Reindeer herders lose days each winter looking for scattered animals on snowmobiles. A small drone firm wants to build them a battery lift-and-cruise drone: it rises straight up from a clearing, then flies on its wings to find and turn a herd. Each one is built to order for a single herding group, about 20 a year.

It carries a daylight and thermal camera that looks forward and down. It travels assembled in a covered sledge and lands on its belly on snow. One herder in gloves must be able to change the battery. The firm already owns chargers for 44.4 V packs. If one lifting motor stops, the drone must still come down under control, because people and animals may be below.

The maker is a plastics-printing and sheet-metal workshop. It has no room or oven for laying up composites, and its printer takes pieces just under 0.4 m long.

| Need | Target or limit |
|---|---|
| Payload, camera included | 1 kg |
| Flight on the wings, one charge | 45 min |
| Cruise speed | at least 100 km/h |
| Battery power in cruise | 930 W |
| Supply | 44.4 V |
| Take-off mass with camera | 10 kg |
| Width × length × height, level | 2.2 × 1.1 × 0.4 m |
| One lifting motor lost | controlled landing |
| Landing shock | 3 g |
| Motor cut-off | one action, from outside |
| Battery change | 5 min, one person |
| Weather | snow and rain |
| Cost to build | under 12,000 euros |

---

**What one charge has to pay for**

Cruise takes 930 W × 0.75 h = 698 Wh. Hover will draw about 50 A, or 2.2 kW, so two minutes of it cost 74 Wh. A 16 Ah pack holds 44.4 × 16 = 710 Wh and leaves next to nothing for take-off. I choose 22 Ah, 977 Wh, which leaves about a fifth in reserve. It weighs 3.9 kg, a third of the aircraft, and the layout follows from that. With the full payload I reckon on 12.5 kg, or 123 N, for every hover load below.

**Ten small rotors**

Four rotors of 362 mm would give the same disc area as ten of 229 mm, but three of them cannot hold the aircraft level. Eight small ones would each carry 123 / 8 = 15.4 N, and the motor that I can fit gives 13 N for good and 19 N at peak. Ten carry 12.3 N on average. After trimming, the hardest-worked needs 13 N, at an estimated 0.206 N m of the motor's rated 0.21. With one motor stopped, nine average 13.7 N, but to stay level some must pull harder. The worst of them has still to be worked out against the 19 N peak.

**Two wings joined in a loop**

The rotors must surround the centre of mass. A single wing would need booms to carry them, which are dead weight in cruise, and a tail as well. Two wings, one near the nose and one at the tail, put every rotor on a short pod: 154 mm behind the front spar or 135 mm ahead of the rear wing. The front wing sweeps back by 21.5 degrees. The rear one leaves the tail in a V of 35 degrees, which lifts it out of the front wing's wake, then kinks and sweeps forward. Raked tip members join the two, so each wing helps to hold the other.

A long span costs the least drag, so I take 2.0 m of the 2.2 m allowed. Together the wings have about 0.28 m² of planform. With the camera alone the loading is 116 / 0.28 = 410 N/m². At an average lift coefficient of 0.9 that stalls at √(2 × 410 / (1.225 × 0.9)) = 27 m/s. I set cruise at 32 m/s.

**Pulling and steering**

Drag in cruise is estimated at 17.4 N. One pusher behind the tail could supply it, but I would then need a rudder. Two propellers 864 mm either side of the centre steer by a difference in thrust. Each motor needs about 0.38 N m against 0.45 rated.

Four flaps do the rest. The larger, rear ones have about 5,300 mm² behind the hinge. If the full dynamic pressure of 627 Pa acts at half the flap's 25 mm chord, the moment is 627 × 0.0053 × 0.0124 = 0.04 N m. The 8 mm wing servo is rated at 0.17. Its arm and the flap's horn are both 12 mm, so torque and angle pass one to one. Three running fits of 0.05 mm leave 0.15 / 12 rad, or 0.7 degrees, of play.

**Spars carry, skins shape**

Moulded carbon skins would be lighter. They need a lay-up room that the maker lacks, and moulds for every handed panel that 20 aircraft a year cannot repay within the cost aim. So the skins are PA12, sintered without tooling, 1 mm thick with 2 mm ribs. They are bonded to bought carbon tubes of 20 × 10 × 1.5 mm.

Suppose the tip gives no help and all three rotors of a front wing pull 19 N. The moment at the root is 24.8 N m. With its rounded corners the tube has a section modulus of 222 mm³, which gives 112 MPa.

**A bent blade at each kink**

A straight tube cannot follow the kinks, so a flat blade, 16.7 × 6 mm, is bonded into both tubes. The same front-wing case puts 20.6 N m on it: 20,600 / 100 = 206 MPa in bending. That is above the yield of 5052 sheet, and aluminium also corrodes against carbon. Stainless steel would add about 0.14 kg over the four. Titanium grade 2 yields at 275 MPa, 1.3 times the 206. But the rotors sit behind the spar and also twist blade and tube, so neither is yet shown to hold. Bent cold to an inner radius of 18 mm, its outer fibre stretches by 6 / 42 = 14%, within the 20% it allows.

**Pods that can be changed**

Six front pods are one piece and four rear pods another, which keeps spares and cost down. A front pod hangs from two M3 screws 42 mm apart. Full thrust pulls the forward one with 19 × 128 / 42 = 58 N. Nylon creeps under a screw, so flanged metal sleeves take the clamp of the motor screws. Each lift controller hangs under a thin aluminium plate on the pod's top. The cruise controllers work harder and get finned heat sinks in the propeller's wash. The cruise motor stands on a turned 6061 cup with three radial screws, which takes its 31 N of full pull.

**A battery that moves for balance**

Another 0.7 kg in the nose shifts the centre of mass forward by about 19 mm. Ballast would cost mass, so the tray has three sets of holes 18 mm apart. Moving the pack back by 36 mm returns 3.9 × 36 / 12.5 = 11 mm. The tray is 2 mm 5052 with bent lips and end stops, and foam lines it. A 3 g landing loads it with 3.9 × 9.81 × 3 = 115 N; I design for 120. Floor beams under the tray carry that to the belly.

**Current and wires**

All twelve motors at peak draw 10 × 10 + 2 × 26 = 152 A, so the main connectors are 160 A types. A loop plug in the tail's top breaks the feed to every drive. Each motor has its own fuse and its own wires, so a short in one motor's wires stops only that motor. The wires run in ducts beside the spars. At each wing root a connector mates as the wing slides home.

**Making twenty**

The printer's box sets the joints: the body is in three pieces plus a hatch, the longest 370 mm, and each half wing is in three. The tip members lie slantwise to fit. Tongues, horns, covers, plates and trays are laser-cut sheet, which needs no special dies. Motors, propellers, controllers, servos, tubes and all electronics but the power board are bought.

**Building and servicing**

Nose and tail are fitted out, then bonded to the centre body. Tray, power board and avionics go in through the hatch opening. Each half wing is built outward from its root, slid in and held by a screwed tongue. The tip members go on after all four half wings, because wings already tied together could not slide in. Pods, motors and controllers follow, then the battery, and the propellers and arming plug at the end. Wings, pods, motors and controllers all unscrew.

**Against the brief**

- Payload, 1 kg: to be tested. By estimate, steady hover leaves almost no torque to spare. If the hardest-worked motor runs too hot, all ten must grow.
- 45 minutes and 930 W: to be tested. Both rest on the drag estimate, and the pitot heater adds up to 11 W. What the pack gives in winter cold must be measured too.
- Speed: 115 km/h by design, to be tested. It is only about 1.2 times the stall speed, less with full payload. A stall could drop it on people, so the autopilot must limit bank to 15 degrees and start the lift rotors at 30 m/s. In such a turn the full 123 N should stall the wings at √(2 × 123 / (0.28 × 1.225 × 0.9 × cos 15°)) = 28.7 m/s. That rests on the assumed lift coefficient, so flight tests away from people must still settle the 30 m/s. Snow can block the pitot tube that measures the speed, so the tube has a heater. Its 10 W should keep it about 25 degrees warmer than the air in cruise, and it limits its own heat on the ground.
- Supply: met, 44.4 V.
- Mass: missed. My tally is about 11.8 kg with the camera, the price of nylon skins. Even the 16 Ah pack would save only 3.9 × 6 / 22 = 1.1 kg, so I ask the buyer: is this mass acceptable, or may the cost rise above its limit for bought-in carbon wing skins? These may not save the whole 11.8 − 10 = 1.8 kg either, since the body must stay nylon: carbon would screen the aerials inside.
- Size: met, 2.00 × 0.92 × 0.36 m within 2.2 × 1.1 × 0.4 m, with a cruise propeller upright.
- One motor lost: to be tested, after the sum for the worst of the nine.
- Landing at 3 g: to be tested. The outer pods may sag 15 mm of their 19.5 mm clearance. But 1.3 degrees of roll uses that up, so the blow on one pod must be worked out. So must the depth it sinks in soft snow, as the lowest rotors turn 68 mm above the belly's lowest point.
- Cut-off: met, one pull on the plug outside the tail stops all twelve motors.
- Battery change: to be tested in gloves. Four captive screws, two straps and one plug are in the way.
- Weather: to be tested. The hatch has a gasket and a drained channel, the controllers are coated and the pitot tube is heated.
- Cost: not costed; quotes must be set against the 12,000 euros before release. Printing without moulds, shared pods and flat sheet parts serve it.

Some weak spots remain. There are no legs, so the aircraft rocks on its round belly until an outer pod touches the ground, and it rests about 7 degrees nose up. The loop's first vibration is estimated near 7 Hz, and the autopilot must filter it out. The front outer panel thins to a feather edge where the wire slot meets the spar bore, so the slot must move back. The balance point needs flight tests.

The worst: the front inner panel has an estimated margin of only 1.1 at the outer rotor's full thrust. Aircraft practice asks for 1.5, and a broken wing can fall on people, so the panel must be reinforced, which adds mass. All three rotors together load it harder still, so it must be recalculated and load-tested at 1.5 times their full thrust.

Still open, and not yet in the model that follows:

- Front inner panel: it misses the margin of 1.5. Where it must grow, and by how much, has to be worked out for all three rotors together, and this holds up release. Front spars and joiners need the same sum, with twist.
- Stall protection: release also waits for flight tests to settle the speed at which the lift rotors start.
- Mass: the buyer's answer holds it up too, because other skins would change every panel.
- Front outer panel: the wire slot has still to move back from the spar bore.

design.py (build123d, millimetres) builds the pieces and their assembly, and ends with product, the parts list, where each made piece names the folder of its shop programs. Its other words: bodies: what moves as one, the first standing still; joins: how the copies of a body hold; joints: a tree, each at 0 in the pose drawn; loops: pins that close a linkage; cables: drawn only; order: each copy with the way it comes from, and how far; show: about six seconds of the product at work; yearly: how many are made in a year; spec: the ratings, loads, sizes and flows of such a product; drives: what moves each axis; tools: tool points with their payload; balances: it walks, flies, swims or balances. Part 1 of 4:

FILE: design.py
"""Box-wing lift-and-cruise drone: ten lift rotors, two cruise propellers, four flaps.

x points to the right wing tip, y to the nose, z up from the belly. The airframe's pieces share this datum.
"""

from functools import cache
from math import asin, atan, copysign, cos, degrees, hypot, pi, radians, sin, sqrt, tan
from typing import NamedTuple

from build123d import *


class Station(NamedTuple):
    """A section of the wing loop: the spar's place, chord, leading edge ahead of the spar, thickness, lean seen from behind, incidence and camber."""

    x: float
    y: float
    z: float
    chord: float
    lead: float
    thick: float
    tilt: float
    incidence: float
    camber: float


class Motor(NamedTuple):
    """An outrunner: diameters of bell, base, stator, shaft and bearings, heights of stack, seat and stud, its two hole spacings, whether its leads leave backward, and its iron: the bell's wall, a tooth and the yoke."""

    bell: float
    base: float
    stator: float
    shaft: float
    bearing: float
    stack: float
    seat: float
    stud: float
    holes: tuple
    leads_back: bool
    wall: float
    tooth: float
    yoke: float


V_ANGLE = 35
CAMBER = 0.03  # share of the chord, highest at the spar
FRONT_ROOT = Station(150, 400, 55, 106, 29, 17, 0, 4.5, CAMBER)
FRONT_KINK = Station(288, 393, 43, 66, 23, 14, 0, 4.5, CAMBER)
FRONT_CORNER = Station(997, 113, 66, 62, 22, 14, 0, 4.5, CAMBER)
TIP_FOOT = Station(995, -4, 118, 44, 15, 9, 90, 0, 0)
TIP_HEAD = Station(993, -169, 205, 44, 15, 9, 90, 0, 0)
REAR_CORNER = Station(992, -194, 248, 52, 19, 13.6, 0, 2, CAMBER)
REAR_KINK = Station(342, -387, 278, 110, 32, 16.5, 0, 2, CAMBER)
TAIL_CORNER = Station(122, -322, 124, 180, 47, 20, V_ANGLE, 2, CAMBER)
FRONT_SPLIT, FRONT_END, FRONT_CURL = 560, 878, 890  # x of the panel joint, the tip joint and the start of the corner
V_START, REAR_SPLIT, REAR_END, REAR_CURL = 150, 580, 912, 940  # likewise
KINK_ROUND = 9
SKIN, TRAILING_EDGE = 1, 1
END_RIB, RIB = 5, 2
# The spars are high-modulus tubes with 40% of their plies at 45 degrees: EI 175 and GJ 75 N m2. The outer front rotor rises 12 and tilts 1.4 degrees in hover, and sags 5 when parked
SPAR_W, SPAR_H, SPAR_WALL, SPAR_R, SPAR_CHAMFER = 20, 10, 1.5, 2, 0.8
SPAR_PLAY, SPAR_LAND, SLEEVE_T = 0.3, 19.4, 2  # both skins thicken to a bonding land along the spar; its sleeve in the body
FRONT_SPAR_X, REAR_SPAR_X = (8, 851), (107, 884)  # inner and outer ends
FRONT_SHORT, REAR_SHORT = 4.5, 10  # spars stop short of a kink, clear of the joiner's bend
JOINER_W, JOINER_T, JOINER_LEG, JOINER_TAPER = 16.7, 6, 52, (4, 1.5)  # 0.15 and 0.5 of bond line in the spars
JOINER_R = 3 * JOINER_T  # inner radius of a cold bend in titanium grade 2 plate
LOCATOR_D, LOCATOR_L, LOCATOR_PLAY = 3, 8, 0.2  # two dowels clock each panel on the last, and two pegs each front pod
FRONT_DOWELS, GULL_DOWELS, REAR_DOWELS = (16.5, -22), (23, -42), (21, -33)  # ahead of the spar
TONGUE_L, TONGUE_W, TONGUE_T, TONGUE_HOLES = 44, 12, 4, 26
TONGUE_PLAY, TONGUE_SEAT, LEAD_IN = 0.4, 5.4, 0.8
FRONT_TONGUE, REAR_TONGUE, TIP_TONGUE = 17.5, -55, 0  # ahead of the spar
ROOT_PIN_D, ROOT_PIN_L, ROOT_PIN_AT = 5, 20, -41  # holds the front wing's incidence
FRONT_DUCT, REAR_DUCT, CRUISE_DUCT = (-12.9, -0.2, 6, 8), (13.4, -0.8, 7, 8), (13.4, -0.8, 7, 4.4)  # wire ducts: ahead of and above the spar, width, height
SERVO_LANE, SERVO_DUCT_D, CROSSING_X, CROSSING_Z = -12.2, 4.5, 185, 6.3  # a rear servo's lead crosses over the spar in the V root
ROOT_PLUG_W, ROOT_PLUG_H, ROOT_PLUG_L, ROOT_SOCKET_L = 22, 9, 6, 12  # the connector that mates as a wing slides home
ROOT_PLUG_AT = (-23, 0), (23.5, -0.6)  # front and rear: ahead of the spar, above the mean line

# Flaps and their servos
FRONT_FLAP = dict(span=(162, 276), hinge=0.79, horn=170)
REAR_FLAP = dict(span=(356, 568), hinge=0.75, horn=380)
FLAP_TRAVEL, FLAP_GAP, FLAP_LIP = 20, 0.5, 2.8
HINGE_PIN_D, HINGE_PIN_L = 2, 24
PIN_TIGHT, PIN_FREE = 1.95, 2.05  # drilled and reamed for hinge and link pins; three running fits leave 0.7 degrees at the flap
SERVO_L, SERVO_T, SERVO_H, SERVO_NOSE = 23.5, 8, 17, 5.5  # 8 mm wing servo
SERVO_REACH, SERVO_BACK, SERVO_PLAY = 25, 2.5, 0.3  # its axis from the hinge; its case outboard of the rod
ARM_R, ARM_T = 12, 1.5  # arm and horn stand in the rod's plane
ROD_W, ROD_H, FORK_W, FORK_L = 6, 5, 2, 4.5
HORN_W, HORN_TOP, HORN_AT, EYE_R = 8, 0, -2, 2.6
COVER_T, COVER_R, COVER_X, COVER_Y = 0.8, 2, (-10, 29), (5.5, 35)
COVER_SCREWS, COVER_SLOT = [(25, 14), (-6, 12)], (-1.4, 1.4, 31.5)

# Body: rows of y, half width, belly, back, fullness
BODY = [
    (446, 7, 66, 75, 2.2), (440, 27, 54, 89, 2.2), (425, 52, 42, 107, 2.3), (400, 78, 30, 127, 2.3), (360, 105, 18, 151, 2.4),
    (300, 130, 8, 178, 2.5), (230, 147, 2, 203, 2.6), (150, 155, 0, 223, 2.6), (70, 156, 3, 234, 2.6), (-20, 151, 13, 236, 2.6),
    (-110, 143, 33, 223, 2.6), (-195, 134, 60, 200, 2.7), (-280, 125, 86, 172, 3), (-370, 119, 108, 146, 3.4), (-420, 117, 118, 134, 3.6),
    (-454, 116, 122, 126, 3.6),
]
FRONT_FAIRING = [(135, 430, 56.5, 113, 19, 0), (117, 432, 59, 130, 25, 0), (95, 434, 63, 160, 35, 0), (60, 434, 68, 185, 42, 0), (20, 432, 70, 190, 42, 0)]
REAR_FAIRING = [(139, -272, 136.5, 182, 22, 33), (127, -248, 130, 205, 28, 22), (112, -210, 127.5, 241, 34, 8), (92, -190, 127.5, 258, 28, 0)]  # x, leading edge, z, chord, thickness, tilt
WALL = 1.4
NOSE_JOINT, TAIL_JOINT = 180, -190  # the printer's box sets these
FRAME_T, FRAME_W, SPIGOT_L, SPIGOT_PLAY = 2, 10, 6, 0.5
HATCH_Y, HATCH_W, HATCH_L, HATCH_R, HATCH_GAP = -4, 204, 330, 30, 0.6
OPENING_W, OPENING_L, OPENING_R, SILL_Z, SILL_T = 168, 312, 10, 188, 3
GASKET_T, GASKET_FITTED, STOP_D = 4, 2.7, 10  # four stops take the screws' clamp and set the squeeze
SCOOP_W, SCOOP_L, GRIP_Z, GRIP_DEPTH = 26, 13, (194, 203), 4  # finger scoop behind the hatch, outside the seal, and the hatch's grip
RETAINER_D, RETAINER_T, RETAINER_PLAY = 6.5, 0.8, 0.8  # keeps a hatch screw in the hatch; its bond sets with the hatch screwed down, in line with the insert
DRAIN_Y, DRAIN_D = -134, 4  # empties the channel round the hatch
VENT_X, VENT_Y, VENT_D = 20, -260, 3  # two holes under the tail give the body and the barometer the outside pressure
HATCH_SCREWS = [(x, y) for x in (-95, 95) for y in (-105, 95)]
WEB_Y, WEB_T, FLOOR_Z = (-150, -70, 140), 2, 75  # floor beams
LANDING_Y, STRAP_WAY, RAIL_X = 0, 5, 62  # keel and cross web carry the tray over the spot that it lands on; rails under the board's sockets
RING_Y, WAIST_Z, STIFFENER_H, STIFFENER_T = (*WEB_Y, LANDING_Y, 250), 112, 6, 2  # ring frames and stringers
CABLE_EYES, EYE_H, EYE_RIM = [(102, WEB_Y[2], 122, 25), (102, LANDING_Y, 137, 25), (64, -225, 133, 52)], 16, 4  # x, y, z, width

# Lift pods, in their own frame: the motor's axis on the flat top, y toward the wing
FRONT_LIFT_X, REAR_LIFT_X = (300, 572, 844), (328, 600)
FRONT_REACH, REAR_REACH = 154, 135  # motor to the front spar, and to the rear leading edge
PAD_DROP, PAD_W, PAD_H, PAD_SPAN = 8, 22, 5.5, (-31, 21)  # seat under the front wing
REAR_POD_Z = (273, 263)
POD = [
    (-24, 4, -14, -7, 2.2), (-20, 12, -20, 0, 2.3), (-11, 19, -24, 5, 2.6), (3, 21, -26, 6, 2.7), (20, 19.2, -24.6, 6, 2.8),
    (38, 17.1, -22.3, 5.6, 2.9), (55, 15.5, -20, 5, 3), (68, 14.5, -18.6, 4.3, 3.1), (80, 13.6, -17.4, 3.6, 3.3), (90, 13, -16.5, 3, 3.4),
]
POD_NOSE = [(120, 14, -16.5, 4, 3), (146, 14.5, -13.5, 5, 2.8), (158, 13.5, -10, 5, 2.6), (170, 10, -5, 4, 2.4), (176, 4, -2.5, 2, 2.2)]
BOSS_D, BOSS_H = 30, 3.6
POD_WALL, POD_TOP, POD_END = 1.6, 2.4, 5
LIMITER_D, LIMITER_FLANGE = 5, (6.2, 0.5)  # metal sleeves take the clamp of the motor screws
FRONT_POD_SCREWS, REAR_POD_SCREWS = (128, 170), (95, 125)
POD_PEGS, POD_PEG_L, POD_PEG_PLAY, POD_WIRE_Y = [(-5, 155), (5, 155)], 2.4, 0.5, 139
PLUG_W, PLUG_Z, PLUG_L = 20, (-12.8, -1.9), 40  # the rear pod's spigot
STUB_SEAT, STUB_WIRES = -16.2, -4.7
PHASE_HOLE_Y, CONTROLLER_Y = 22.5, 56
PLATE_L, PLATE_W, PLATE_R, PLATE_T, PLATE_HOLES = 60, 24, 3, 1, [(8.5, 27), (-8.5, -27)]  # cooling plate
CONTROLLER_L, LIFT_CONTROLLER_W, CRUISE_CONTROLLER_W, CONTROLLER_H, TERMINAL_Z = 46, 20, 26, 13.6, -6.3
MOTOR_PLUG = (12, 5, 6, 5)  # MR30: width, height, length of grip and of nose
CRUISE_PLUG, CRUISE_TERMINAL_Z = (21, 8, 6, 6), (-7.7, -16)  # MR60, likewise; the heights of its phase and feed sockets
LEAD_PLUG = (6, 3, 3.5, 3)  # likewise for servos and signals
CAN_D, CONTROLLER_BOARD = 10, (-3.6, -2)

# Motors and propellers
LIFT_MOTOR = Motor(33, 30, 28, 5, 11, 16, 29, 16, (19, 19), False, 1.25, 2.6, 1.3)
CRUISE_MOTOR = Motor(42, 38, 35, 6, 13, 20, 33, 21, (19, 25), True, 1.75, 3.5, 1.8)
BASE_T, BEARING_W, CLIP_T, AIR_GAP, TEETH, POLES = 4, 5, 0.7, 0.25, 12, 14
PEG_D, PEG_H, PEG_PITCH = 2, 2.5, 10.5  # drive pegs in the propeller's seat
PROP_D = 229
LIFT_PROP = dict(hub=(16, 8), pitch=114, chords=(11, 15, 22, 25, 24, 20, 14, 6))
CRUISE_PROP = dict(hub=(18, 12), pitch=254, chords=(11, 14, 21, 25, 25, 22, 16, 7))
BLADE_RADII, BLADE_THICK = (4, 16, 32, 50, 70, 90, 106, PROP_D / 2), (5, 3.6, 2.8, 2.4, 2, 1.7, 1.4, 1.1)
CRUISE_LEAN = (38, 24)

# Cruise nacelle: rows about its axis, y from the mount's face
CRUISE_X, CRUISE_Y, CRUISE_Z = 864, -194, 241
NACELLE = [(-2, 23, -23, 23, 2), (-14, 23.5, -23.5, 23.5, 2), (-34, 23, -23, 23, 2.2), (-58, 20, -21, 20, 2.6), (-76, 15, -16, 15, 2.6), (-87, 4, 1, 9, 2.2)]
NACELLE_FLAT, NACELLE_PLATE_Y = -19, -45
SINK_W, SINK_BASE, SINK_HOLES = 32, 2, [(x, y) for x in (-12, 12) for y in (-27, 27)]  # a cruise controller's heat sink, 100 cm2 in the propeller's wash
FIN_X, FIN_T, FIN_H = (1.8, 5.3, 8.8, 15.4), 1.2, 8
MOUNT_D, MOUNT_FLANGE, MOUNT_SPIGOT, MOUNT_CUP, MOUNT_L, MOUNT_WEB = 46, 2, 40, 32, 12, 3
MOUNT_SCREW_Z, MOUNT_SCREWS, MOUNT_SLOT, MOUNT_SLOT_R = -7.5, (30, 150, 270), (13, 5.6), 12.2  # the slot passes the motor's leads, and their plug is soldered on behind it
MOUNT_CHAMFER, SHAFT_CLEAR = 0.6, 10

# Equipment
PACK_W, PACK_L, PACK_H, PACK_Y, PAD_T = 152, 188, 66, 73, 3
TRIM_STEPS, HEAD_CLEAR = (0, 18, 36), 7  # the battery tray's holes set the balance: forward with the camera alone, right back with the full payload
HANDLE_W, HANDLE_H = 100, 24
TRAY_T, TRAY_R, TRAY_LIP, TRAY_STOP_W, TRAY_SCREW_X, TRAY_EAR, TRAY_PLAY = 2, 2, 18, 90, 64, 6, 0.2
CUSHION_L, CUSHION_H, CUSHION_Z = 89, 13, 11  # foam between the pack and the tray's lips and stops
TRAY_WINDOWS = (52, 44, 64, 58)  # size and pitch
STRAP_W, STRAP_T, STRAP_Y = 20, 1.5, (16, 114)  # the straps stay here at every step of the tray
BOARD_W, BOARD_L, BOARD_T, BOARD_HOLES, BOARD_Z = 160, 92, 2, 80, 86
BOARD_R, BOARD_HOLE_D = 4, 3.2
BOARD_Y = (WEB_Y[0] + WEB_Y[1]) / 2
WING_SOCKET_X, WING_SOCKET_Y, PIN_PITCH, WING_PAIRS = 71, 27, 5.7, 4  # Mega-Fit 2 x 4: plus inboard, minus outboard
FRONT_FEEDS, REAR_FEEDS = [(0,), (1,), (2,)], [(0,), (1,), (2, 3)]  # the pairs of pins of each controller; a cruise controller has two
SOCKET_H, WING_PLUG_H = 14.8, 24
MAIN_W, MAIN_T, MAIN_PITCH, MAIN_GRIP, MAIN_NOSE = 40, 17, 20, 22, 12  # battery and arming connectors, with 9 mm contacts
PACK_SOCKET, PLUG_GRIP, HEAVY_HOLE, ARMING_L, ARMING_FLANGE = (0, 32), 0.02, 7, 22, 2.5
LOOP_POSTS, POST_W, POST_H, POST_PIN, POST_PIN_D = [(10, 14.5), (-10, -25)], 13, 10, 2.54, 1.5  # the arming loop's leads are bolted to the board
LUG_T, LUG_L, LUG_D = 1.5, 22, 7
HEADER = (71, 0)
SOCKET_PEG, SOCKET_PEG_D, SOCKET_PIN_D = (3.18, 13.72), 3, 1.8  # Mega-Fit locating pegs and pins
STANDOFF_H, DECK_W, DECK_T = 30, 92, 4
AUTOPILOT_HOLES, AUTOPILOT_W, AUTOPILOT_H, GROMMET_H = 30.5, 38, 12, 8
AUTOPILOT_PORTS = {
    "front right": (7, 6.5), "front left": (-7, 6.5), "rear right": (7, -6.5), "rear left": (-7, -6.5), "supply": (7, 0),
    "telemetry": (-7, -13), "video": (0, -13), "control": (7, -13), "satellite": (-7, 0), "airspeed": (-7, 13), "pitot heat": (0, 6.5),
}
RADIO_X, RADIO_HOLES, RADIO_SIZE, EAR_T = 33, 46, (18, 38, 10), 2
MODEM_Y, MODEM_HOLES, MODEM_SIZE = -33, 50, (24, 42, 16)
GPS_Y, GPS_Z, GPS_HOLES, GPS_SIZE = 105, 205, 46, (36, 36, 12)
CAMERA_FRAME_Y, CAMERA_Z, DAMPER_X, DAMPER_PITCH, DAMPER_L, DAMPER_BOSS = 322, 76, 50, 50, 10, 9
CAMERA_HOLES, CAMERA_PLATE_T, CAMERA_WINDOW = (52, 40), 2, (78, 80)
CAMERA_HEAD, CAMERA_DIP, LENS_X, LENS_D, LENS_REACH = (348, 68), 60, 18, 22, 40
PORT_D, PORT_T, PORT_SEAT = 28, 2, 46
SENSOR_AT, SENSOR_HOLES, SENSOR_SIZE = (-48, 132), 24, (16, 18, 10)
ARMING_AT, ARMING_HOLES = (45, -222, 190), 52

# Aerial and pitot tube
AERIAL_AT, AERIAL_H = (0, -221, 194), 48
PITOT_X, PITOT_Z, PITOT_Y, PITOT_D = -106, 134, (290, 455), 9
PITOT_SLEEVE_D, PITOT_SLEEVE_L = 13, 62

# Holes
M3_CLEAR, M4_CLEAR, M3_SINK, DRIVER_D = 3.4, 4.5, 6.8, 6.4  # ISO 273 medium; seat of ISO 10642
M3_COARSE, M4_COARSE = 3.6, 4.8  # ISO 273 coarse, in the front pods and the hatch
M3_INSERT, M4_INSERT, PILOT_D, SMALL_CLEAR = 4, 5, 1.7, 2.4  # heat-set inserts; 2.2 tapping screws
PIN_PLAY, SEAT_PLAY = 0.3, 0.4  # on the diameter, in sintered holes

CUT = Mode.SUBTRACT
ON_BASE = (Align.CENTER, Align.CENTER, Align.MIN)
X, Y, Z = Vector(1, 0, 0), Vector(0, 1, 0), Vector(0, 0, 1)


# ---------------------------------------------------------------- features


def rod(start, end, d, mode=Mode.ADD):
    """A round boss or bore between two points."""
    way = Vector(end) - Vector(start)
    add(Solid.make_cylinder(d / 2, way.length, Plane(start, z_dir=way)), mode=mode, clean=False)


def block(xs, ys, zs, mode=Mode.ADD, on=Plane.XY):
    """A pad or pocket between limits on a plane's three axes."""
    corner = on.from_local_coords((min(xs), min(ys), min(zs)))
    sizes = (max(v) - min(v) for v in (xs, ys, zs))
    add(Solid.make_box(*sizes, Plane(corner, on.x_dir, on.z_dir)), mode=mode, clean=False)


def plate(on, w, h, r, depth, mode=Mode.ADD):
    """A pad or pocket with round corners, standing on a plane."""
    with BuildSketch(on) as outline:
        RectangleRounded(w, h, r)
    extrude(outline.sketch, amount=depth, dir=on.z_dir, mode=mode, clean=False)


def countersink(seat, inward, depth):
    """The hole for an M3 countersunk screw whose head lies at seat."""
    with BuildSketch(Plane(seat, x_dir=Plane(seat, z_dir=inward).x_dir, z_dir=Plane(seat, z_dir=inward).x_dir.cross(inward))) as half:
        Polygon((0, -15), (M3_SINK / 2, -15), (M3_SINK / 2, 0), (3.36, 0), (M3_CLEAR / 2, 1.66), (M3_CLEAR / 2, depth), (0, depth), align=None)
    revolve(half.sketch, Axis(seat, inward), mode=CUT, clean=False)


def lead_in(mouth, w, h):
    """Flares the mouth of a socket w by h that runs along the plane's Z."""
    add(Solid.make_loft([Wire.make_rect(w + 2 * grow, h + 2 * grow, mouth.offset(depth)) for depth, grow in ((-3, 2 * LEAD_IN), (-1, 2 * LEAD_IN), (3, -LEAD_IN))], ruled=True), mode=CUT, clean=False)


def peg(root, way, length):
    """A locating peg with a tapered tip."""
    rod(root - way * 1.5, root + way * (length - LEAD_IN), LOCATOR_D)
    add(Solid.make_cone(LOCATOR_D / 2, LOCATOR_D / 2 - 0.6, LEAD_IN, at(root + way * (length - LEAD_IN), way)), clean=False)


def both(v):
    return -v, v


def at(origin, z=Z, x=None):
    return Plane(origin, x_dir=x, z_dir=z) if x else Plane(origin, z_dir=z)


def other_side(v):
    return Vector(-v.X, v.Y, v.Z)


def sided(v, side):
    return other_side(v) if side else v


def twins(plane):
    """A place on the right of the aircraft and its twin on the left, for a piece that is symmetric about its own XZ."""
    return [plane, Plane(other_side(plane.origin), other_side(plane.x_dir), other_side(plane.z_dir))]


def pair(plane):
    """The same for a piece that stands square to the aircraft and is symmetric about its own YZ."""
    return [plane, Plane(other_side(plane.origin), plane.x_dir, plane.z_dir)]


def turned_over(plane, thickness):
    """The same for a flat piece, which is turned over for the left side."""
    return [plane, Plane(other_side(plane.offset(thickness).origin), other_side(plane.x_dir), -other_side(plane.z_dir))]


def shifted(plane, x=0, y=0, z=0, flip=False):
    return Plane(plane.from_local_coords((x, y, z)), plane.x_dir, -plane.z_dir if flip else plane.z_dir)


def left_hand(make):
    with BuildPart() as piece:
        mirror(make(), Plane.YZ)
    return piece.part


# ---------------------------------------------------------------- wing sections


def blend(weights, stations):
    return Station(*(sum(w * v for w, v in zip(weights, column)) for column in zip(*stations)))


def between(a, b, x):
    share = (x - a.x) / (b.x - a.x)
    return blend((1 - share, share), (a, b))


def root_wing(x):
    return between(FRONT_ROOT, FRONT_KINK, x)


def front_wing(x):
    return between(FRONT_KINK, FRONT_CORNER, x)


def v_wing(x):
    return between(TAIL_CORNER, REAR_KINK._replace(tilt=V_ANGLE), x)


def rear_wing(x):
    return between(REAR_KINK, REAR_CORNER, x)


def upward(s):
    return Vector(-sin(radians(s.tilt)), 0, cos(radians(s.tilt)))


def spot(s, ahead=0, above=0):
    """A point of a section, measured from the spar along the mean line and above it."""
    droop = s.camber * s.chord * (ahead / (s.lead if ahead > 0 else s.chord - s.lead)) ** 2
    return Vector(s.x, s.y + ahead, s.z) + upward(s) * (above + ahead * tan(radians(s.incidence)) - droop)


def spanwise(wing):
    return (spot(wing(400)) - spot(wing(300))).normalized()


def on_spar(wing, x, ahead=0, above=0):
    """A cross-section of the spar, or of a lane beside it: X forward, Y upward, Z outboard."""
    s, way = wing(x), spanwise(wing)
    chord = Y + upward(s) * tan(radians(s.incidence))
    return shifted(Plane(spot(s), chord - way * way.dot(chord), way), ahead, above)


def half_depth(u, thick, edge=TRAILING_EDGE):
    """NACA four-digit thickness at the share u of the chord, with a blunt trailing edge."""
    return 5 * thick * (0.2969 * sqrt(u) - 0.126 * u - 0.3516 * u**2 + 0.2843 * u**3 - 0.1036 * u**4) + edge / 2 * u**2


def profile(chord, thick, inset=0, last=1, edge=TRAILING_EDGE):
    """Points (behind the leading edge, above the chord) round an aerofoil, or round the room inside its skin."""
    upper = []
    for k in range(1, 10):
        u = last * (1 - cos(k * pi / 18))
        lean = atan((half_depth(u + 1e-4, thick, edge) - half_depth(u, thick, edge)) / (1e-4 * chord))
        upper.append((u * chord + inset * sin(lean), half_depth(u, thick, edge) - inset * cos(lean)))
    return [*upper[::-1], (inset, 0), *((back, -up) for back, up in upper)]


def closed(points):
    return Wire([Edge.make_spline(points, parameters=list(range(len(points)))), Edge.make_line(points[-1], points[0])])


def wing_loft(stations, inset=0, last=1, frame=Plane.XY):
    return Solid.make_loft([closed([frame.to_local_coords(spot(s, s.lead - back, up)) for back, up in profile(s.chord, s.thick, inset, last)]) for s in stations])


def run_length(wing, start, end):
    return (spot(wing(end)) - spot(wing(start))).length


def bays(wing, start, end, count, last=0.84):
    """The rooms between a panel's ribs, ahead of and behind the spar."""
    pitch = (end - start + RIB) / count
    add([wing_loft([wing(start + k * pitch), wing(start + (k + 1) * pitch - RIB)], SKIN, last) for k in range(count)], clean=False)
    block(both(SPAR_LAND / 2), both(20), (-20, run_length(wing, start, end) + 20), CUT, on_spar(wing, start))


def duct(wing, start, end, ahead, above, w, h):
    plate(on_spar(wing, start, ahead, above), w, h, 2, run_length(wing, start, end), CUT)


def spar_bore(wing, start, end):
    plate(on_spar(wing, start), SPAR_W + SPAR_PLAY, SPAR_H + SPAR_PLAY, SPAR_R + SPAR_PLAY / 2, run_length(wing, start, end), CUT)


def servo_duct(wing, start, end):
    rod(on_spar(wing, start, SERVO_LANE).origin, on_spar(wing, end, SERVO_LANE).origin, SERVO_DUCT_D, CUT)


def gull_kink(start, end):
    """Sections round the rear wing's kink, which runs from 0 to 1."""
    corners = [v_wing(REAR_KINK.x - KINK_ROUND * cos(radians(V_ANGLE))), REAR_KINK._replace(tilt=V_ANGLE / 2), rear_wing(REAR_KINK.x + KINK_ROUND)]
    return [blend(((1 - t) ** 2, 2 * t * (1 - t), t * t), corners) for t in (start + (end - start) * k / 3 for k in range(4))]


PANEL_JOINTS = [
    [at(spot(joint, ahead), spanwise(wing)).offset(-LOCATOR_L / 2) for ahead in dowels]
    for joint, dowels, wing in (
        (FRONT_KINK, FRONT_DOWELS, front_wing), (front_wing(FRONT_SPLIT), FRONT_DOWELS, front_wing),
        (gull_kink(0, 0.5)[-1], GULL_DOWELS, rear_wing), (rear_wing(REAR_SPLIT), REAR_DOWELS, rear_wing),
    )
]


def dowel_holes(*joints):
    for place in (place for joint in joints for place in PANEL_JOINTS[joint]):
        rod(place.offset(-0.2).origin, place.offset(LOCATOR_L + 0.2).origin, LOCATOR_D + LOCATOR_PLAY, CUT)


def curl(corners, count):
    return [blend(((1 - t) ** 3, 3 * t * (1 - t) ** 2, 3 * t * t * (1 - t), t**3), corners) for t in (k / count for k in range(count + 1))]


def tongue_place(wing, x, ahead, way=None):
    """The middle of a tongue in the joint at x: X along it, Z upward."""
    way = way or spanwise(wing)
    return Plane(spot(wing(x), ahead), way, upward(wing(x)) - way * way.dot(upward(wing(x))))


TONGUES = dict(
    front=tongue_place(root_wing, FRONT_ROOT.x, FRONT_TONGUE),
    rear=tongue_place(v_wing, V_START, REAR_TONGUE),
    foot=tongue_place(front_wing, FRONT_END, TIP_TONGUE, X),
    head=tongue_place(rear_wing, REAR_END, TIP_TONGUE, X),
)
ROOT_PIN = at(spot(FRONT_ROOT, ROOT_PIN_AT) - spanwise(root_wing) * ROOT_PIN_L / 2, spanwise(root_wing))


def root_plug_place(wing, x, ahead, above):
    """The face on which a wing's connector mates: X away from the spar, Z outboard."""
    spar = on_spar(wing, x)
    return at(spot(wing(x), ahead, above) - spar.z_dir, spar.z_dir, spar.x_dir * copysign(1, ahead))


ROOT_PLUGS = [root_plug_place(root_wing, FRONT_ROOT.x, *ROOT_PLUG_AT[0]), root_plug_place(v_wing, V_START, *ROOT_PLUG_AT[1])]


def root_plug_seat(face, wing_side=0, body_side=0):
    """The seats of both halves, and the ways for their wires beyond them."""
    plate(face.offset(-ROOT_SOCKET_L), ROOT_PLUG_W + PIN_PLAY, ROOT_PLUG_H + PIN_PLAY, 1, ROOT_SOCKET_L + ROOT_PLUG_L, CUT)
    if wing_side:
        plate(shifted(face, -1.7, 0, ROOT_PLUG_L - 0.5), ROOT_PLUG_W + 0.6, ROOT_PLUG_H - 1.4, 1.5, wing_side, CUT)
    if body_side:
        plate(face.offset(-ROOT_SOCKET_L - body_side), ROOT_PLUG_W - 2, ROOT_PLUG_H - 1.6, 1.5, body_side + 1, CUT)


def tongue_screw(tongue, end):
    return at(tongue.from_local_coords((end * TONGUE_HOLES / 2, 0, -TONGUE_SEAT)), -tongue.z_dir, tongue.x_dir)


def tongue_boss(tongue):
    """Keeps a room clear of a tongue's socket."""
    block(both(TONGUE_L / 2 + 2), both(TONGUE_W / 2 + 2), both(25), CUT, tongue)


def tongue_socket(tongue, end):
    """The socket for a tongue's inner (-1) or outer (1) end, and the hole for its screw."""
    depth = TONGUE_T + TONGUE_PLAY
    plate(tongue.offset(-depth / 2), TONGUE_L + 1, TONGUE_W + TONGUE_PLAY, 4, depth, CUT)
    lead_in(at(tongue.origin, tongue.x_dir * end, tongue.y_dir), TONGUE_W + TONGUE_PLAY, depth)
    countersink(tongue_screw(tongue, end).origin, tongue.z_dir, TONGUE_SEAT + 3.4)


# ---------------------------------------------------------------- flaps


class Flap:
    """Where a flap hangs. Both planes stand on the hinge at the pushrod, X outboard: Y of hinge runs along the chord, Y of servo to the servo's axis."""

    def __init__(self, wing, span, hinge, horn):
        self.wing, self.span, self.share, self.horn = wing, span, hinge, horn
        self.axis = (self.point(span[1]) - self.point(span[0])).normalized()
        self.hinge = self.toward(spot(wing(horn)))
        s = wing(horn)
        share = hinge - SERVO_REACH / s.chord
        self.servo = self.toward(spot(s, s.lead - share * s.chord, SERVO_T / 2 + COVER_T - half_depth(share, s.thick)))
        self.ends = [(self.point(x) - self.hinge.origin).dot(self.axis) for x in span]
        self.pins = [at(self.point(x) - self.axis * HINGE_PIN_L / 2 + self.axis * way, self.axis) for x, way in zip(span, (1, -1))]

    def point(self, x):
        return spot(self.wing(x), self.wing(x).lead - self.share * self.wing(x).chord)

    def toward(self, point):
        return Plane(self.point(self.horn), self.axis, self.axis.cross(point - self.point(self.horn)))

    def nose(self, grow, gap):
        """The cone round the hinge that follows the wing's thickness."""
        radii = [half_depth(self.share, self.wing(x).thick) + grow for x in self.span]
        return Solid.make_cone(*radii, self.ends[1] - self.ends[0] + 2 * gap, at(self.point(self.span[0]) - self.axis * gap, self.axis, self.hinge.y_dir))

    def place(self, x, y, z, x_dir, z_dir):
        return Plane(self.servo.from_local_coords((x, y, z)), x_dir, z_dir)


FLAPS = [Flap(root_wing, **FRONT_FLAP), Flap(rear_wing, **REAR_FLAP)]
COVER_Z = -SERVO_T / 2 - SERVO_PLAY / 2


def servo_boss(flap):
    block((COVER_X[0] - 1, COVER_X[1] + 1), (0, COVER_Y[1] + 1), both(15), CUT, flap.servo)


def flap_seat(flap):
    """Cuts a panel for its flap, hinge pins, servo, cover and lead."""
    block((flap.ends[0] - FLAP_GAP, flap.ends[1] + FLAP_GAP), (-40, FLAP_LIP), both(15), CUT, flap.hinge)
    add(flap.nose(FLAP_GAP, FLAP_GAP + 0.2), mode=CUT, clean=False)
    rod(flap.point(flap.span[0] - 25), flap.point(flap.span[1] + 25), PIN_TIGHT, CUT)
    front = SERVO_REACH + SERVO_NOSE + SERVO_PLAY
    foot = SERVO_BACK + SERVO_H
    block((SERVO_BACK - SERVO_PLAY, foot + SERVO_PLAY), (front - SERVO_L - 2 * SERVO_PLAY, front), (-10, -COVER_Z), CUT, flap.servo)
    block((-ARM_T - 1, SERVO_BACK + 1), (SERVO_REACH - 5.5, SERVO_REACH + 5), (-10, 3.8), CUT, flap.servo)
    block((foot - 1, COVER_X[1] - 2), (SERVO_REACH - 4, SERVO_REACH + 4), (-10, 2.5), CUT, flap.servo)
    rod(*(flap.servo.from_local_coords((x, SERVO_REACH, 0)) for x in (foot, COVER_X[1] + 4)), SERVO_DUCT_D, CUT)
    middle = flap.place(sum(COVER_X) / 2, sum(COVER_Y) / 2, COVER_Z, flap.axis, -flap.servo.z_dir)
    plate(middle, COVER_X[1] - COVER_X[0] + 0.6, COVER_Y[1] - COVER_Y[0] + 0.6, 2, 6, CUT)
    for x, y in COVER_SCREWS:
        rod(flap.servo.from_local_coords((x, y, -6)), flap.servo.from_local_coords((x, y, 2.4)), PILOT_D, CUT)


def flap_piece(flap):
    with BuildPart() as piece:
        add(wing_loft([flap.wing(flap.span[0] - 10), flap.wing(flap.span[1] + 10)]))
        block(flap.ends, (-40, 0), both(15), Mode.INTERSECT, flap.hinge)
        add(flap.nose(-0.2, -0.2), clean=False)
        for pin in flap.pins:
            rod(pin.origin - flap.axis * 3, pin.origin + flap.axis * (HINGE_PIN_L + 3), PIN_FREE, CUT)
        block(both(ARM_T / 2 + 0.15), (HORN_AT - HORN_W - 0.15, HORN_AT + 0.15), (-10, HORN_TOP), CUT, flap.servo)
    return piece.part


@cache
def make_front_flap_right():
    return flap_piece(FLAPS[0])


@cache
def make_rear_flap_right():
    return flap_piece(FLAPS[1])


# ---------------------------------------------------------------- wing panels

FRONT_PODS = [at(spot(front_wing(x)) - Vector(0, FRONT_REACH, PAD_DROP), Z, X) for x in FRONT_LIFT_X]
REAR_PODS = [at((x, s.y + s.lead + REAR_REACH, z), Z, -X) for x, s, z in zip(REAR_LIFT_X, (v_wing(REAR_LIFT_X[0]), rear_wing(REAR_LIFT_X[1])), REAR_POD_Z)]
NACELLE_AXIS = at((CRUISE_X, CRUISE_Y, CRUISE_Z), Z, X)
CRUISE_FACE = at(NACELLE_AXIS.origin, Y, X)
NACELLE_PLATE = at(NACELLE_AXIS.from_local_coords((0, NACELLE_PLATE_Y, NACELLE_FLAT)), -Z, X)


def oval(y, w, low, high, n, inset=0, on=Plane.XY):
    """A section across y: an ellipse if n is 2."""
    middle, w, h = (low + high) / 2, w - inset, (high - low) / 2 - inset
    turns = [(sin(k * pi / 24), cos(k * pi / 24)) for k in range(25)]
    reach = [(s**n + abs(c) ** n) ** (-1 / n) for s, c in turns]
    halves = []
    for side in (1, -1):
        points = [on.from_local_coords((side * w * s * r, y, middle + side * h * c * r)) for (s, c), r in zip(turns, reach)]
        halves.append(Edge.make_spline(points, [on.x_dir * (way * side * w * pi / 24) for way in (1, -1)], parameters=list(range(25)), scale=False))
    return Wire(halves)


def hull(rows, on=Plane.XY):
    return Solid.make_loft([oval(*row, on=on) for row in rows])


def inside(rows, wall):
    """The rows of the room behind a wall of even thickness."""
    room = []
    for k, (y, w, low, high, n) in enumerate(rows):
        a, b = rows[max(k - 1, 0)], rows[min(k + 1, len(rows) - 1)]
        side, floor, roof = (wall * hypot(1, (b[i] - a[i]) / (b[0] - a[0])) for i in (1, 2, 3))
        room.append((y, w - side, low + floor, high - roof, n))
    return room


def pod_pad(pod):
    """A front pod's seat under the wing, with two pegs, holes for two inserts and a slot for the wires."""
    plate(at(pod.from_local_coords((0, FRONT_REACH + sum(PAD_SPAN) / 2, 0)), Z, X), PAD_W, PAD_SPAN[1] - PAD_SPAN[0], PAD_W / 2 - 0.5, PAD_H)
    for place in POD_PEGS:
        peg(pod.from_local_coords(place), -Z, POD_PEG_L)
    for y in FRONT_POD_SCREWS:
        rod(pod.from_local_coords((0, y, -1)), pod.from_local_coords((0, y, 6.8)), M3_INSERT, CUT)
    along = Vector(spanwise(front_wing).X, spanwise(front_wing).Y)
    plate(at(pod.from_local_coords((0, POD_WIRE_Y + 0.7, -1)), Z, along), 17, 7, 3, PAD_DROP, CUT)


def stub(pod, wing):
    """The dark stub that carries a rear pod."""
    nose = spot(wing(pod.origin.X), wing(pod.origin.X).lead).Z - pod.origin.Z
    y, w, low, _, n = POD[-1]
    rows = [
        (y, w, low, 0, 4), (99, w, low, 0.4, 4), (108, w, low, 1, 4), (126, w, low, max(2, nose + 2.5), n),
        (143, w - 0.5, nose - 16, max(4, nose + 4), 2.8), (157, 9, nose - 9, nose + 3, 2.4), (169, 3, nose - 3, nose + 1, 2.2),
    ]
    add(hull(rows, pod), clean=False)


def stub_socket(pod, wing):
    start = POD[-1][0]
    plate(at(pod.from_local_coords((0, start - 1, sum(PLUG_Z) / 2)), pod.y_dir, pod.x_dir), PLUG_W + SEAT_PLAY + 0.1, PLUG_Z[1] - PLUG_Z[0] + SEAT_PLAY + 0.1, 3, PLUG_L + 1.5, CUT)
    for y in REAR_POD_SCREWS:
        countersink(pod.from_local_coords((0, y, STUB_SEAT)), Z, 5)
    mouth, lane = pod.from_local_coords((0, start + PLUG_L - 3, STUB_WIRES)), spot(wing(pod.origin.X), REAR_DUCT[0] + 1, REAR_DUCT[1])
    plate(at(mouth, lane - mouth, X), 13, 6, 2.5, (lane - mouth).length, CUT)


@cache
def make_front_root_right():
    start, end = FRONT_ROOT.x, FRONT_KINK.x
    with BuildPart() as room:
        bays(root_wing, start + ROOT_PIN_L / 2 + 2, end - END_RIB, 2, 0.68)
        tongue_boss(TONGUES["front"])
        servo_boss(FLAPS[0])
    with BuildPart() as panel:
        add(wing_loft([FRONT_ROOT, FRONT_KINK]))
        add(room.part, mode=CUT, clean=False)
        dowel_holes(0)
        spar_bore(root_wing, start - 5, end + 5)
        duct(root_wing, start + ROOT_PLUG_L + 2, end + 5, *FRONT_DUCT)
        duct(front_wing, end, end + 10, *FRONT_DUCT)
        root_plug_seat(ROOT_PLUGS[0], wing_side=8.5)
        tongue_socket(TONGUES["front"], 1)
        rod(ROOT_PIN.origin, ROOT_PIN.offset(ROOT_PIN_L + 0.5).origin, ROOT_PIN_D + PIN_PLAY, CUT)
        flap_seat(FLAPS[0])
    return panel.part


@cache
def make_front_inner_right():
    with BuildPart() as room:
        bays(front_wing, FRONT_LIFT_X[0] + PAD_W / 2 + RIB, FRONT_SPLIT - END_RIB, 3)
    with BuildPart() as panel:
        add(wing_loft([FRONT_KINK, front_wing(FRONT_SPLIT)]))
        add(room.part, mode=CUT, clean=False)
        pod_pad(FRONT_PODS[0])
        dowel_holes(0, 1)
        spar_bore(front_wing, FRONT_KINK.x - 10, FRONT_SPLIT + 10)
        duct(front_wing, FRONT_KINK.x - 10, FRONT_SPLIT + 10, *FRONT_DUCT)
    return panel.part


@cache
def make_front_outer_right():
    with BuildPart() as room:
        bays(front_wing, FRONT_LIFT_X[1] + PAD_W / 2 + RIB, FRONT_LIFT_X[2] - PAD_W / 2 - RIB, 3)
    with BuildPart() as panel:
        add(wing_loft([front_wing(FRONT_SPLIT), front_wing(FRONT_END)]))
        add(room.part, mode=CUT, clean=False)
        for pod in FRONT_PODS[1:]:
            pod_pad(pod)
        dowel_holes(1)
        spar_bore(front_wing, FRONT_SPLIT - 10, FRONT_SPAR_X[1] + 0.5)
        duct(front_wing, FRONT_SPLIT - 10, FRONT_SPAR_X[1] + 3, *FRONT_DUCT)
        tongue_socket(TONGUES["foot"], -1)
    return panel.part


@cache
def make_v_root_right():
    bend = gull_kink(0, 0.5)
    with BuildPart() as room:
        bays(v_wing, V_START + END_RIB, bend[0].x - 1, 3, 0.88)
        tongue_boss(TONGUES["rear"])
        block(both(ROOT_PLUG_W / 2 + RIB), both(15), (-10, ROOT_PLUG_L + RIB), CUT, ROOT_PLUGS[1])
    with BuildPart() as panel:
        add(wing_loft([v_wing(V_START), bend[0]]))
        add(wing_loft(bend), clean=False)
        stub(REAR_PODS[0], v_wing)
        add(room.part, mode=CUT, clean=False)
        dowel_holes(2)
        spar_bore(v_wing, V_START - 10, REAR_KINK.x + 8)
        duct(v_wing, V_START, REAR_KINK.x + 8, *REAR_DUCT)
        duct(rear_wing, REAR_KINK.x, REAR_KINK.x + 10, *REAR_DUCT)
        servo_duct(v_wing, CROSSING_X, REAR_KINK.x + 8)
        block(both(SPAR_W / 2 + 1), (SPAR_H / 2 - 1, CROSSING_Z + 1), both(3), CUT, on_spar(v_wing, CROSSING_X))
        root_plug_seat(ROOT_PLUGS[1], wing_side=2 * RIB)
        stub_socket(REAR_PODS[0], v_wing)
        tongue_socket(TONGUES["rear"], 1)
    return panel.part


@cache
def make_rear_inner_right():
    bend = gull_kink(0.5, 1)
    with BuildPart() as room:
        bays(rear_wing, bend[-1].x + 1, REAR_SPLIT - END_RIB, 3, 0.67)
        servo_boss(FLAPS[1])
    with BuildPart() as panel:
        add(wing_loft([bend[-1], rear_wing(REAR_SPLIT)]))
        add(wing_loft(bend), clean=False)
        add(room.part, mode=CUT, clean=False)
        dowel_holes(2, 3)
        spar_bore(rear_wing, REAR_KINK.x - 8, REAR_SPLIT + 10)
        duct(rear_wing, REAR_KINK.x - 8, REAR_SPLIT + 10, *REAR_DUCT)
        servo_duct(rear_wing, REAR_KINK.x - 10, FLAPS[1].horn + COVER_X[1])
        flap_seat(FLAPS[1])
    return panel.part


def plate_bosses(seat, holes):
    """Keeps a room clear of the bosses under a cooling plate or heat sink."""
    for x, y in holes:
        rod(seat.from_local_coords((x, y, 2)), seat.from_local_coords((x, y, -7.5)), 5.4, CUT)


def plate_seat(seat, holes, width, depth):
    """The window for a motor controller and the pilot holes for what cools it."""
    plate(seat.offset(-depth), width + 1.4, CONTROLLER_L + 2, 1, depth + 2, CUT)
    for x, y in holes:
        rod(seat.from_local_coords((x, y, 1)), seat.from_local_coords((x, y, -6.5)), PILOT_D, CUT)


def mount_screw(face, angle):
    outward = face.x_dir * cos(radians(angle)) + face.y_dir * sin(radians(angle))
    return at(face.offset(MOUNT_SCREW_Z).origin + outward * (MOUNT_D / 2), outward, face.z_dir)

@cache
def make_rear_outer_right():
    with BuildPart() as bay:
        add(hull(inside(NACELLE[1:-1], POD_WALL), NACELLE_AXIS))
        block(both(30), (-100, 0), (-30, NACELLE_FLAT + POD_WALL), CUT, NACELLE_AXIS)
        plate(on_spar(rear_wing, CRUISE_X - 30), SPAR_W + 2 * SLEEVE_T, SPAR_H + 2 * SLEEVE_T, SPAR_R + SLEEVE_T, 60, CUT)
        plate_bosses(NACELLE_PLATE, SINK_HOLES)
    with BuildPart() as room:
        bays(rear_wing, REAR_SPLIT + END_RIB, CRUISE_X - MOUNT_D / 2 - 2 * RIB, 4)
    with BuildPart() as panel:
        add(wing_loft([rear_wing(REAR_SPLIT), rear_wing(REAR_END)]))
        stub(REAR_PODS[1], rear_wing)
        add(hull(NACELLE, NACELLE_AXIS), clean=False)
        plate(NACELLE_PLATE.offset(-CONTROLLER_H), SINK_W + 1, PLATE_L + 1, 3, CONTROLLER_H + 0.5)
        plate(NACELLE_PLATE, SINK_W + 6, PLATE_L + 2, 2, 8, CUT)
        add(room.part, mode=CUT, clean=False)
        add(bay.part, mode=CUT, clean=False)
        rod(CRUISE_FACE.origin, CRUISE_FACE.offset(-MOUNT_L - 0.5).origin, MOUNT_SPIGOT + SEAT_PLAY, CUT)
        rod(CRUISE_FACE.origin, CRUISE_FACE.offset(-MOUNT_L - 3).origin, MOUNT_CUP + 2, CUT)
        for angle in MOUNT_SCREWS:
            screw = mount_screw(CRUISE_FACE, angle)
            countersink(screw.origin, -screw.z_dir, 5)
        plate_seat(NACELLE_PLATE, SINK_HOLES, CRUISE_CONTROLLER_W, CONTROLLER_H + 2)
        dowel_holes(3)
        spar_bore(rear_wing, REAR_SPLIT - 10, REAR_SPAR_X[1] + 0.5)
        duct(rear_wing, REAR_SPLIT - 10, REAR_LIFT_X[1], *REAR_DUCT)
        duct(rear_wing, REAR_LIFT_X[1] - 10, CRUISE_X + 5, *CRUISE_DUCT)
        duct(rear_wing, CRUISE_X - 8, CRUISE_X + 12, REAR_DUCT[0], -SPAR_H / 2, *REAR_DUCT[2:])  # down into the nacelle
        stub_socket(REAR_PODS[1], rear_wing)
        tongue_socket(TONGUES["head"], -1)
    return panel.part


TIP_FRAME = Plane((0, 0, 155), X, Z.rotate(Axis.X, 24))  # a tip member lies slantwise in the printer's box


@cache
def make_tip_right():
    def over(s):
        return s._replace(tilt=180, incidence=-s.incidence, camber=-s.camber)

    rise = TIP_HEAD.z - TIP_FOOT.z
    below, above = (blend((1 - share, share), (TIP_FOOT, TIP_HEAD)) for share in (-30 / rise, 1 + 18 / rise))
    foot = curl([front_wing(FRONT_CURL), front_wing(FRONT_CURL + 68), below, TIP_FOOT], 9)
    head = curl([TIP_HEAD, above, over(rear_wing(REAR_CURL + 30)), over(rear_wing(REAR_CURL))], 7)
    with BuildPart() as tip:
        for run in ([front_wing(FRONT_END), foot[0]], foot, [TIP_FOOT, TIP_HEAD], head, [head[-1], over(rear_wing(REAR_END))]):
            add(wing_loft(run, frame=TIP_FRAME), clean=False)
        for name in ("foot", "head"):
            tongue_socket(Plane(TIP_FRAME.location.inverse() * TONGUES[name].location), 1)
    return tip.part


# ---------------------------------------------------------------- body


def fairing(joint, rows):
    share = joint.lead / joint.chord
    return [joint, *(Station(x, nose - share * chord, z, chord, share * chord, thick, tilt, joint.incidence * joint.chord / chord, joint.camber * (joint.chord / chord) ** 2) for x, nose, z, chord, thick, tilt in rows)]


def spar_sleeve(wing, start, end):
    """Keeps a room clear of the two sleeves that take a wing's root spars."""
    for place in twins(on_spar(wing, start - SLEEVE_T - 1)):
        plate(place, SPAR_W + 2 * SLEEVE_T, SPAR_H + 2 * SLEEVE_T, SPAR_R + SLEEVE_T, run_length(wing, start, end) + 10, CUT)


def spar_socket(wing, start, end):
    """Their sockets. Epoxy is cast in them round the waxed spars, which leaves no play."""
    for place in twins(on_spar(wing, start - 0.5)):
        plate(place, SPAR_W + SPAR_PLAY, SPAR_H + SPAR_PLAY, SPAR_R + SPAR_PLAY / 2, run_length(wing, start, end) + 10, CUT)
    for mouth in twins(shifted(on_spar(wing, end), flip=True)):
        lead_in(mouth, SPAR_W + SPAR_PLAY - LEAD_IN, SPAR_H + SPAR_PLAY)


def on_both_sides(shape):
    return [shape, shape.mirror(Plane.YZ)]


@cache
def body_skin():
    return hull(BODY)


@cache
def body_room():
    return hull(inside(BODY, WALL)[1:-1])


@cache
def stiffeners():
    with BuildPart() as ribs:
        for y in RING_Y:
            block(both(200), (y - STIFFENER_T / 2, y + STIFFENER_T / 2), (-10, 300))
        span = (TAIL_JOINT, CAMERA_FRAME_Y + 1)
        block(both(200), span, (WAIST_Z - STIFFENER_T / 2, WAIST_Z + STIFFENER_T / 2))
        block(both(STIFFENER_T / 2), span, (-10, WAIST_Z))
        add(hull(inside(BODY, WALL + STIFFENER_H)[1:-2]), mode=CUT, clean=False)
        for (x, y, z, w), way in ((eye, way) for eye in CABLE_EYES for way in (-1, 1)):
            block((way * (x - w / 2 - EYE_RIM), way * 200), (y - EYE_RIM / 2, y + EYE_RIM / 2), (z - EYE_H / 2 - EYE_RIM, z + EYE_H / 2 + EYE_RIM))
            plate(at((way * x, y - EYE_RIM, z), Y, X), w, EYE_H, 5, 2 * EYE_RIM, CUT)
    return ribs.part


def body_row(y):
    a, b = next((a, b) for a, b in zip(BODY, BODY[1:]) if a[0] >= y >= b[0])
    return tuple(p + (q - p) * (y - a[0]) / (b[0] - a[0]) for p, q in zip(a, b))


def frame_opening(y, inset, start, end, mode=Mode.ADD):
    """A prism along y of the opening in the frame at a joint."""
    add(Solid.extrude(Face(oval(start, *body_row(y)[1:], inset=FRAME_W + inset)), Y * (end - start)), mode=mode, clean=False)


def length(start, end):
    block(both(200), (start, end), (-20, 300), Mode.INTERSECT)


def spigot(y, way):
    """The ring that centres the nose or the tail in the centre body's frame."""
    rings = ((-1, 0), (SPIGOT_L - 2, 0), (SPIGOT_L, LEAD_IN))
    add(Solid.make_loft([oval(y + way * along, *body_row(y)[1:], inset=FRAME_W + SPIGOT_PLAY + taper) for along, taper in rings], ruled=True), clean=False)
    frame_opening(y, SPIGOT_PLAY + FRAME_T, y - way * (FRAME_T + 1), y + way * (SPIGOT_L + 1), CUT)


CAMERA_AXIS = Y.rotate(Axis.X, -CAMERA_DIP)
PORTS = [at(Vector(x, *CAMERA_HEAD) + CAMERA_AXIS * PORT_SEAT, CAMERA_AXIS, X) for x in both(LENS_X)]
DAMPERS = [at((x, CAMERA_FRAME_Y - DAMPER_BOSS, CAMERA_Z + z), -Y, X) for x in both(DAMPER_X) for z in both(DAMPER_PITCH / 2)]
SENSOR = at((SENSOR_AT[0], CAMERA_FRAME_Y - 5, SENSOR_AT[1]), -Y, X)
NOSE_WIRE_HOLE = Vector(84, CAMERA_FRAME_Y, 70)
TAIL_WIRE_HOLE = Vector(55, TAIL_CORNER.y, 128)


@cache
def make_nose():
    stations = fairing(FRONT_ROOT, FRONT_FAIRING)
    with BuildPart() as room:
        add(body_room())
        length(NOSE_JOINT + FRAME_T, 500)
        add(stiffeners(), mode=CUT, clean=False)
        add(on_both_sides(wing_loft([root_wing(FRONT_ROOT.x - ROOT_PIN_L / 2 - 2), *stations[2:-1]], WALL + 0.4, 0.6)), clean=False)
        block(both(200), (CAMERA_FRAME_Y, CAMERA_FRAME_Y + FRAME_T), (0, 300), CUT)
        block(both(200), (FRONT_ROOT.y, FRONT_ROOT.y + 2 * FRAME_T), (0, 300), CUT)
        spar_sleeve(root_wing, FRONT_SPAR_X[0], FRONT_ROOT.x)
        for tongue in twins(TONGUES["front"]):
            tongue_boss(tongue)
        for port in PORTS:
            rod(port.offset(-2).origin, port.offset(15).origin, PORT_D + 4, CUT)
        for damper in DAMPERS:
            rod(damper.origin, damper.offset(-DAMPER_BOSS - 3).origin, 11, CUT)
        for x in both(SENSOR_HOLES / 2):
            rod(SENSOR.origin + X * x, SENSOR.origin + X * x + Y * 8, 6, CUT)
    with BuildPart() as nose:
        add(body_skin())
        length(NOSE_JOINT, 500)
        add(on_both_sides(wing_loft(stations)), clean=False)
        add(room.part, mode=CUT, clean=False)
        spigot(NOSE_JOINT, -1)
        plate(at((0, CAMERA_FRAME_Y - 1, CAMERA_HEAD[1] - 4), Y, X), *CAMERA_WINDOW, 8, FRAME_T + 2, CUT)
        plate(at((14, CAMERA_FRAME_Y - 1, 136), Y, X), 70, 30, 12, FRAME_T + 2, CUT)
        plate(at((0, FRONT_ROOT.y - 1, 100), Y, X), 60, 26, 12, 2 * FRAME_T + 2, CUT)
        for hole in twins(at(NOSE_WIRE_HOLE - Y, Y, X)):
            plate(hole, 30, 36, 12, FRAME_T + 2, CUT)
        for damper in DAMPERS:
            rod(damper.offset(1).origin, damper.offset(-DAMPER_BOSS - 5).origin, M4_INSERT, CUT)
        for x in both(SENSOR_HOLES / 2):
            rod(SENSOR.origin + X * x - Y, SENSOR.origin + X * x + Y * 6.5, PILOT_D, CUT)
        for port in PORTS:
            rod(port.origin, port.offset(15).origin, PORT_D + SEAT_PLAY, CUT)
            rod(port.offset(-3).origin, port.offset(1).origin, LENS_D + 2, CUT)
        start = Vector(PITOT_X, PITOT_Y[0], PITOT_Z)
        rod(start - Y * 2, start + Y * PITOT_SLEEVE_L, PITOT_SLEEVE_D)
        rod(start, start + Y * (PITOT_SLEEVE_L + 1), PITOT_D + SEAT_PLAY, CUT)
        rod(start - Y * 3, start + Y, PITOT_D - 2, CUT)
        for tongue, pin in zip(twins(TONGUES["front"]), twins(ROOT_PIN)):
            tongue_socket(tongue, -1)
            rod(pin.offset(-0.5).origin, pin.offset(ROOT_PIN_L).origin, ROOT_PIN_D + PIN_PLAY, CUT)
        spar_socket(root_wing, FRONT_SPAR_X[0], FRONT_ROOT.x)
        for face in twins(ROOT_PLUGS[0]):
            root_plug_seat(face, body_side=6)
    return nose.part


TRAY_SCREWS = [(x, y) for x in both(TRAY_SCREW_X) for y in (LANDING_Y, WEB_Y[2])]
BOARD_POSTS = [(x, y) for x in both(BOARD_HOLES / 2) for y in WEB_Y[:2]]
SILL = at((0, HATCH_Y, SILL_Z), Z, X)
HATCH_RIM = SILL.offset(GASKET_FITTED)
HATCH_SEAT = SILL_Z + GASKET_FITTED + 5
DRAINS = twins(at((HATCH_W / 2, DRAIN_Y, SILL_Z + DRAIN_D / 2 - 0.3), X.rotate(Axis.Y, 10)))
SCOOP = shifted(SILL, y=-HATCH_L / 2, z=1)


@cache
def make_centre_body():
    with BuildPart() as room:
        add(body_room())
        length(TAIL_JOINT + FRAME_T, NOSE_JOINT - FRAME_T)
        add(stiffeners(), mode=CUT, clean=False)
        plate(SILL.offset(-SILL_T), HATCH_W + 2 * WALL, HATCH_L + 2 * WALL, HATCH_R + WALL, 80, CUT)
        plate(SCOOP.offset(-SILL_T), SCOOP_W + 2 * WALL, 2 * (SCOOP_L + WALL), 8 + WALL, 80, CUT)
        for y in WEB_Y:
            block(both(200), (y - WEB_T / 2, y + WEB_T / 2), (-10, FLOOR_Z), CUT)
        block(both(200), (LANDING_Y - WEB_T / 2, LANDING_Y + WEB_T / 2), (-10, FLOOR_Z), CUT)
        block(both(WEB_T / 2), (WEB_Y[0], WEB_Y[2]), (-10, FLOOR_Z), CUT)
        for x in both(RAIL_X):
            block((x - WEB_T / 2, x + WEB_T / 2), WEB_Y[:2], (-10, FLOOR_Z), CUT)
            block((x - WEB_T / 2, x + WEB_T / 2), (WEB_Y[0], WEB_Y[1] - TRAY_EAR - 3), (FLOOR_Z - 1, BOARD_Z), CUT)
        block(both(WEB_T / 2), (BOARD_Y + PACK_SOCKET[1] - MAIN_T / 2, WEB_Y[1] - WEB_T), (FLOOR_Z - 1, BOARD_Z), CUT)  # under the battery's socket
        for drain in DRAINS:
            rod(drain.origin, drain.offset(30).origin, DRAIN_D + 2 * WALL, CUT)
    with BuildPart() as body:
        add(body_skin())
        length(TAIL_JOINT, NOSE_JOINT)
        add(room.part, mode=CUT, clean=False)
        frame_opening(NOSE_JOINT, 0, NOSE_JOINT - FRAME_T - 1, NOSE_JOINT + 1, CUT)
        frame_opening(TAIL_JOINT, 0, TAIL_JOINT - 1, TAIL_JOINT + FRAME_T + 1, CUT)
        plate(SILL, HATCH_W, HATCH_L, HATCH_R, 80, CUT)
        plate(SCOOP, SCOOP_W, 2 * SCOOP_L, 8, 80, CUT)
        plate(SILL.offset(-SILL_T - 1), OPENING_W, OPENING_L, OPENING_R, SILL_T + 2, CUT)
        for y in WEB_Y:
            belly = body_row(y)[2]
            for x in both(32):
                plate(at((x, y - WEB_T, (belly + FLOOR_Z) / 2), Y, X), 44, FLOOR_Z - belly - 22, 3, 2 * WEB_T, CUT)
        for y in STRAP_Y:
            plate(at((-WEB_T, y, FLOOR_Z), X, Y), STRAP_W + 6, 2 * STRAP_WAY, 3, 2 * WEB_T, CUT)
        for points, top, d in ((TRAY_SCREWS, FLOOR_Z, M3_INSERT), (BOARD_POSTS, BOARD_Z, M3_INSERT)):
            for x, y in points:
                rod((x, y, FLOOR_Z - 10), (x, y, top), 2 * d + 1)
                rod((x, y, top - 8), (x, y, top + 1), d, CUT)
        for x, y in HATCH_SCREWS:
            rod((x, y, SILL_Z - 10), (x, y, HATCH_RIM.origin.Z), STOP_D)
            rod((x, y, HATCH_RIM.origin.Z - 10), (x, y, HATCH_SEAT), M4_INSERT, CUT)
        for drain in DRAINS:
            rod(drain.offset(-1.5).origin, drain.offset(30).origin, DRAIN_D, CUT)
    return body.part


GPS = at((0, GPS_Y, GPS_Z), -Z, X)
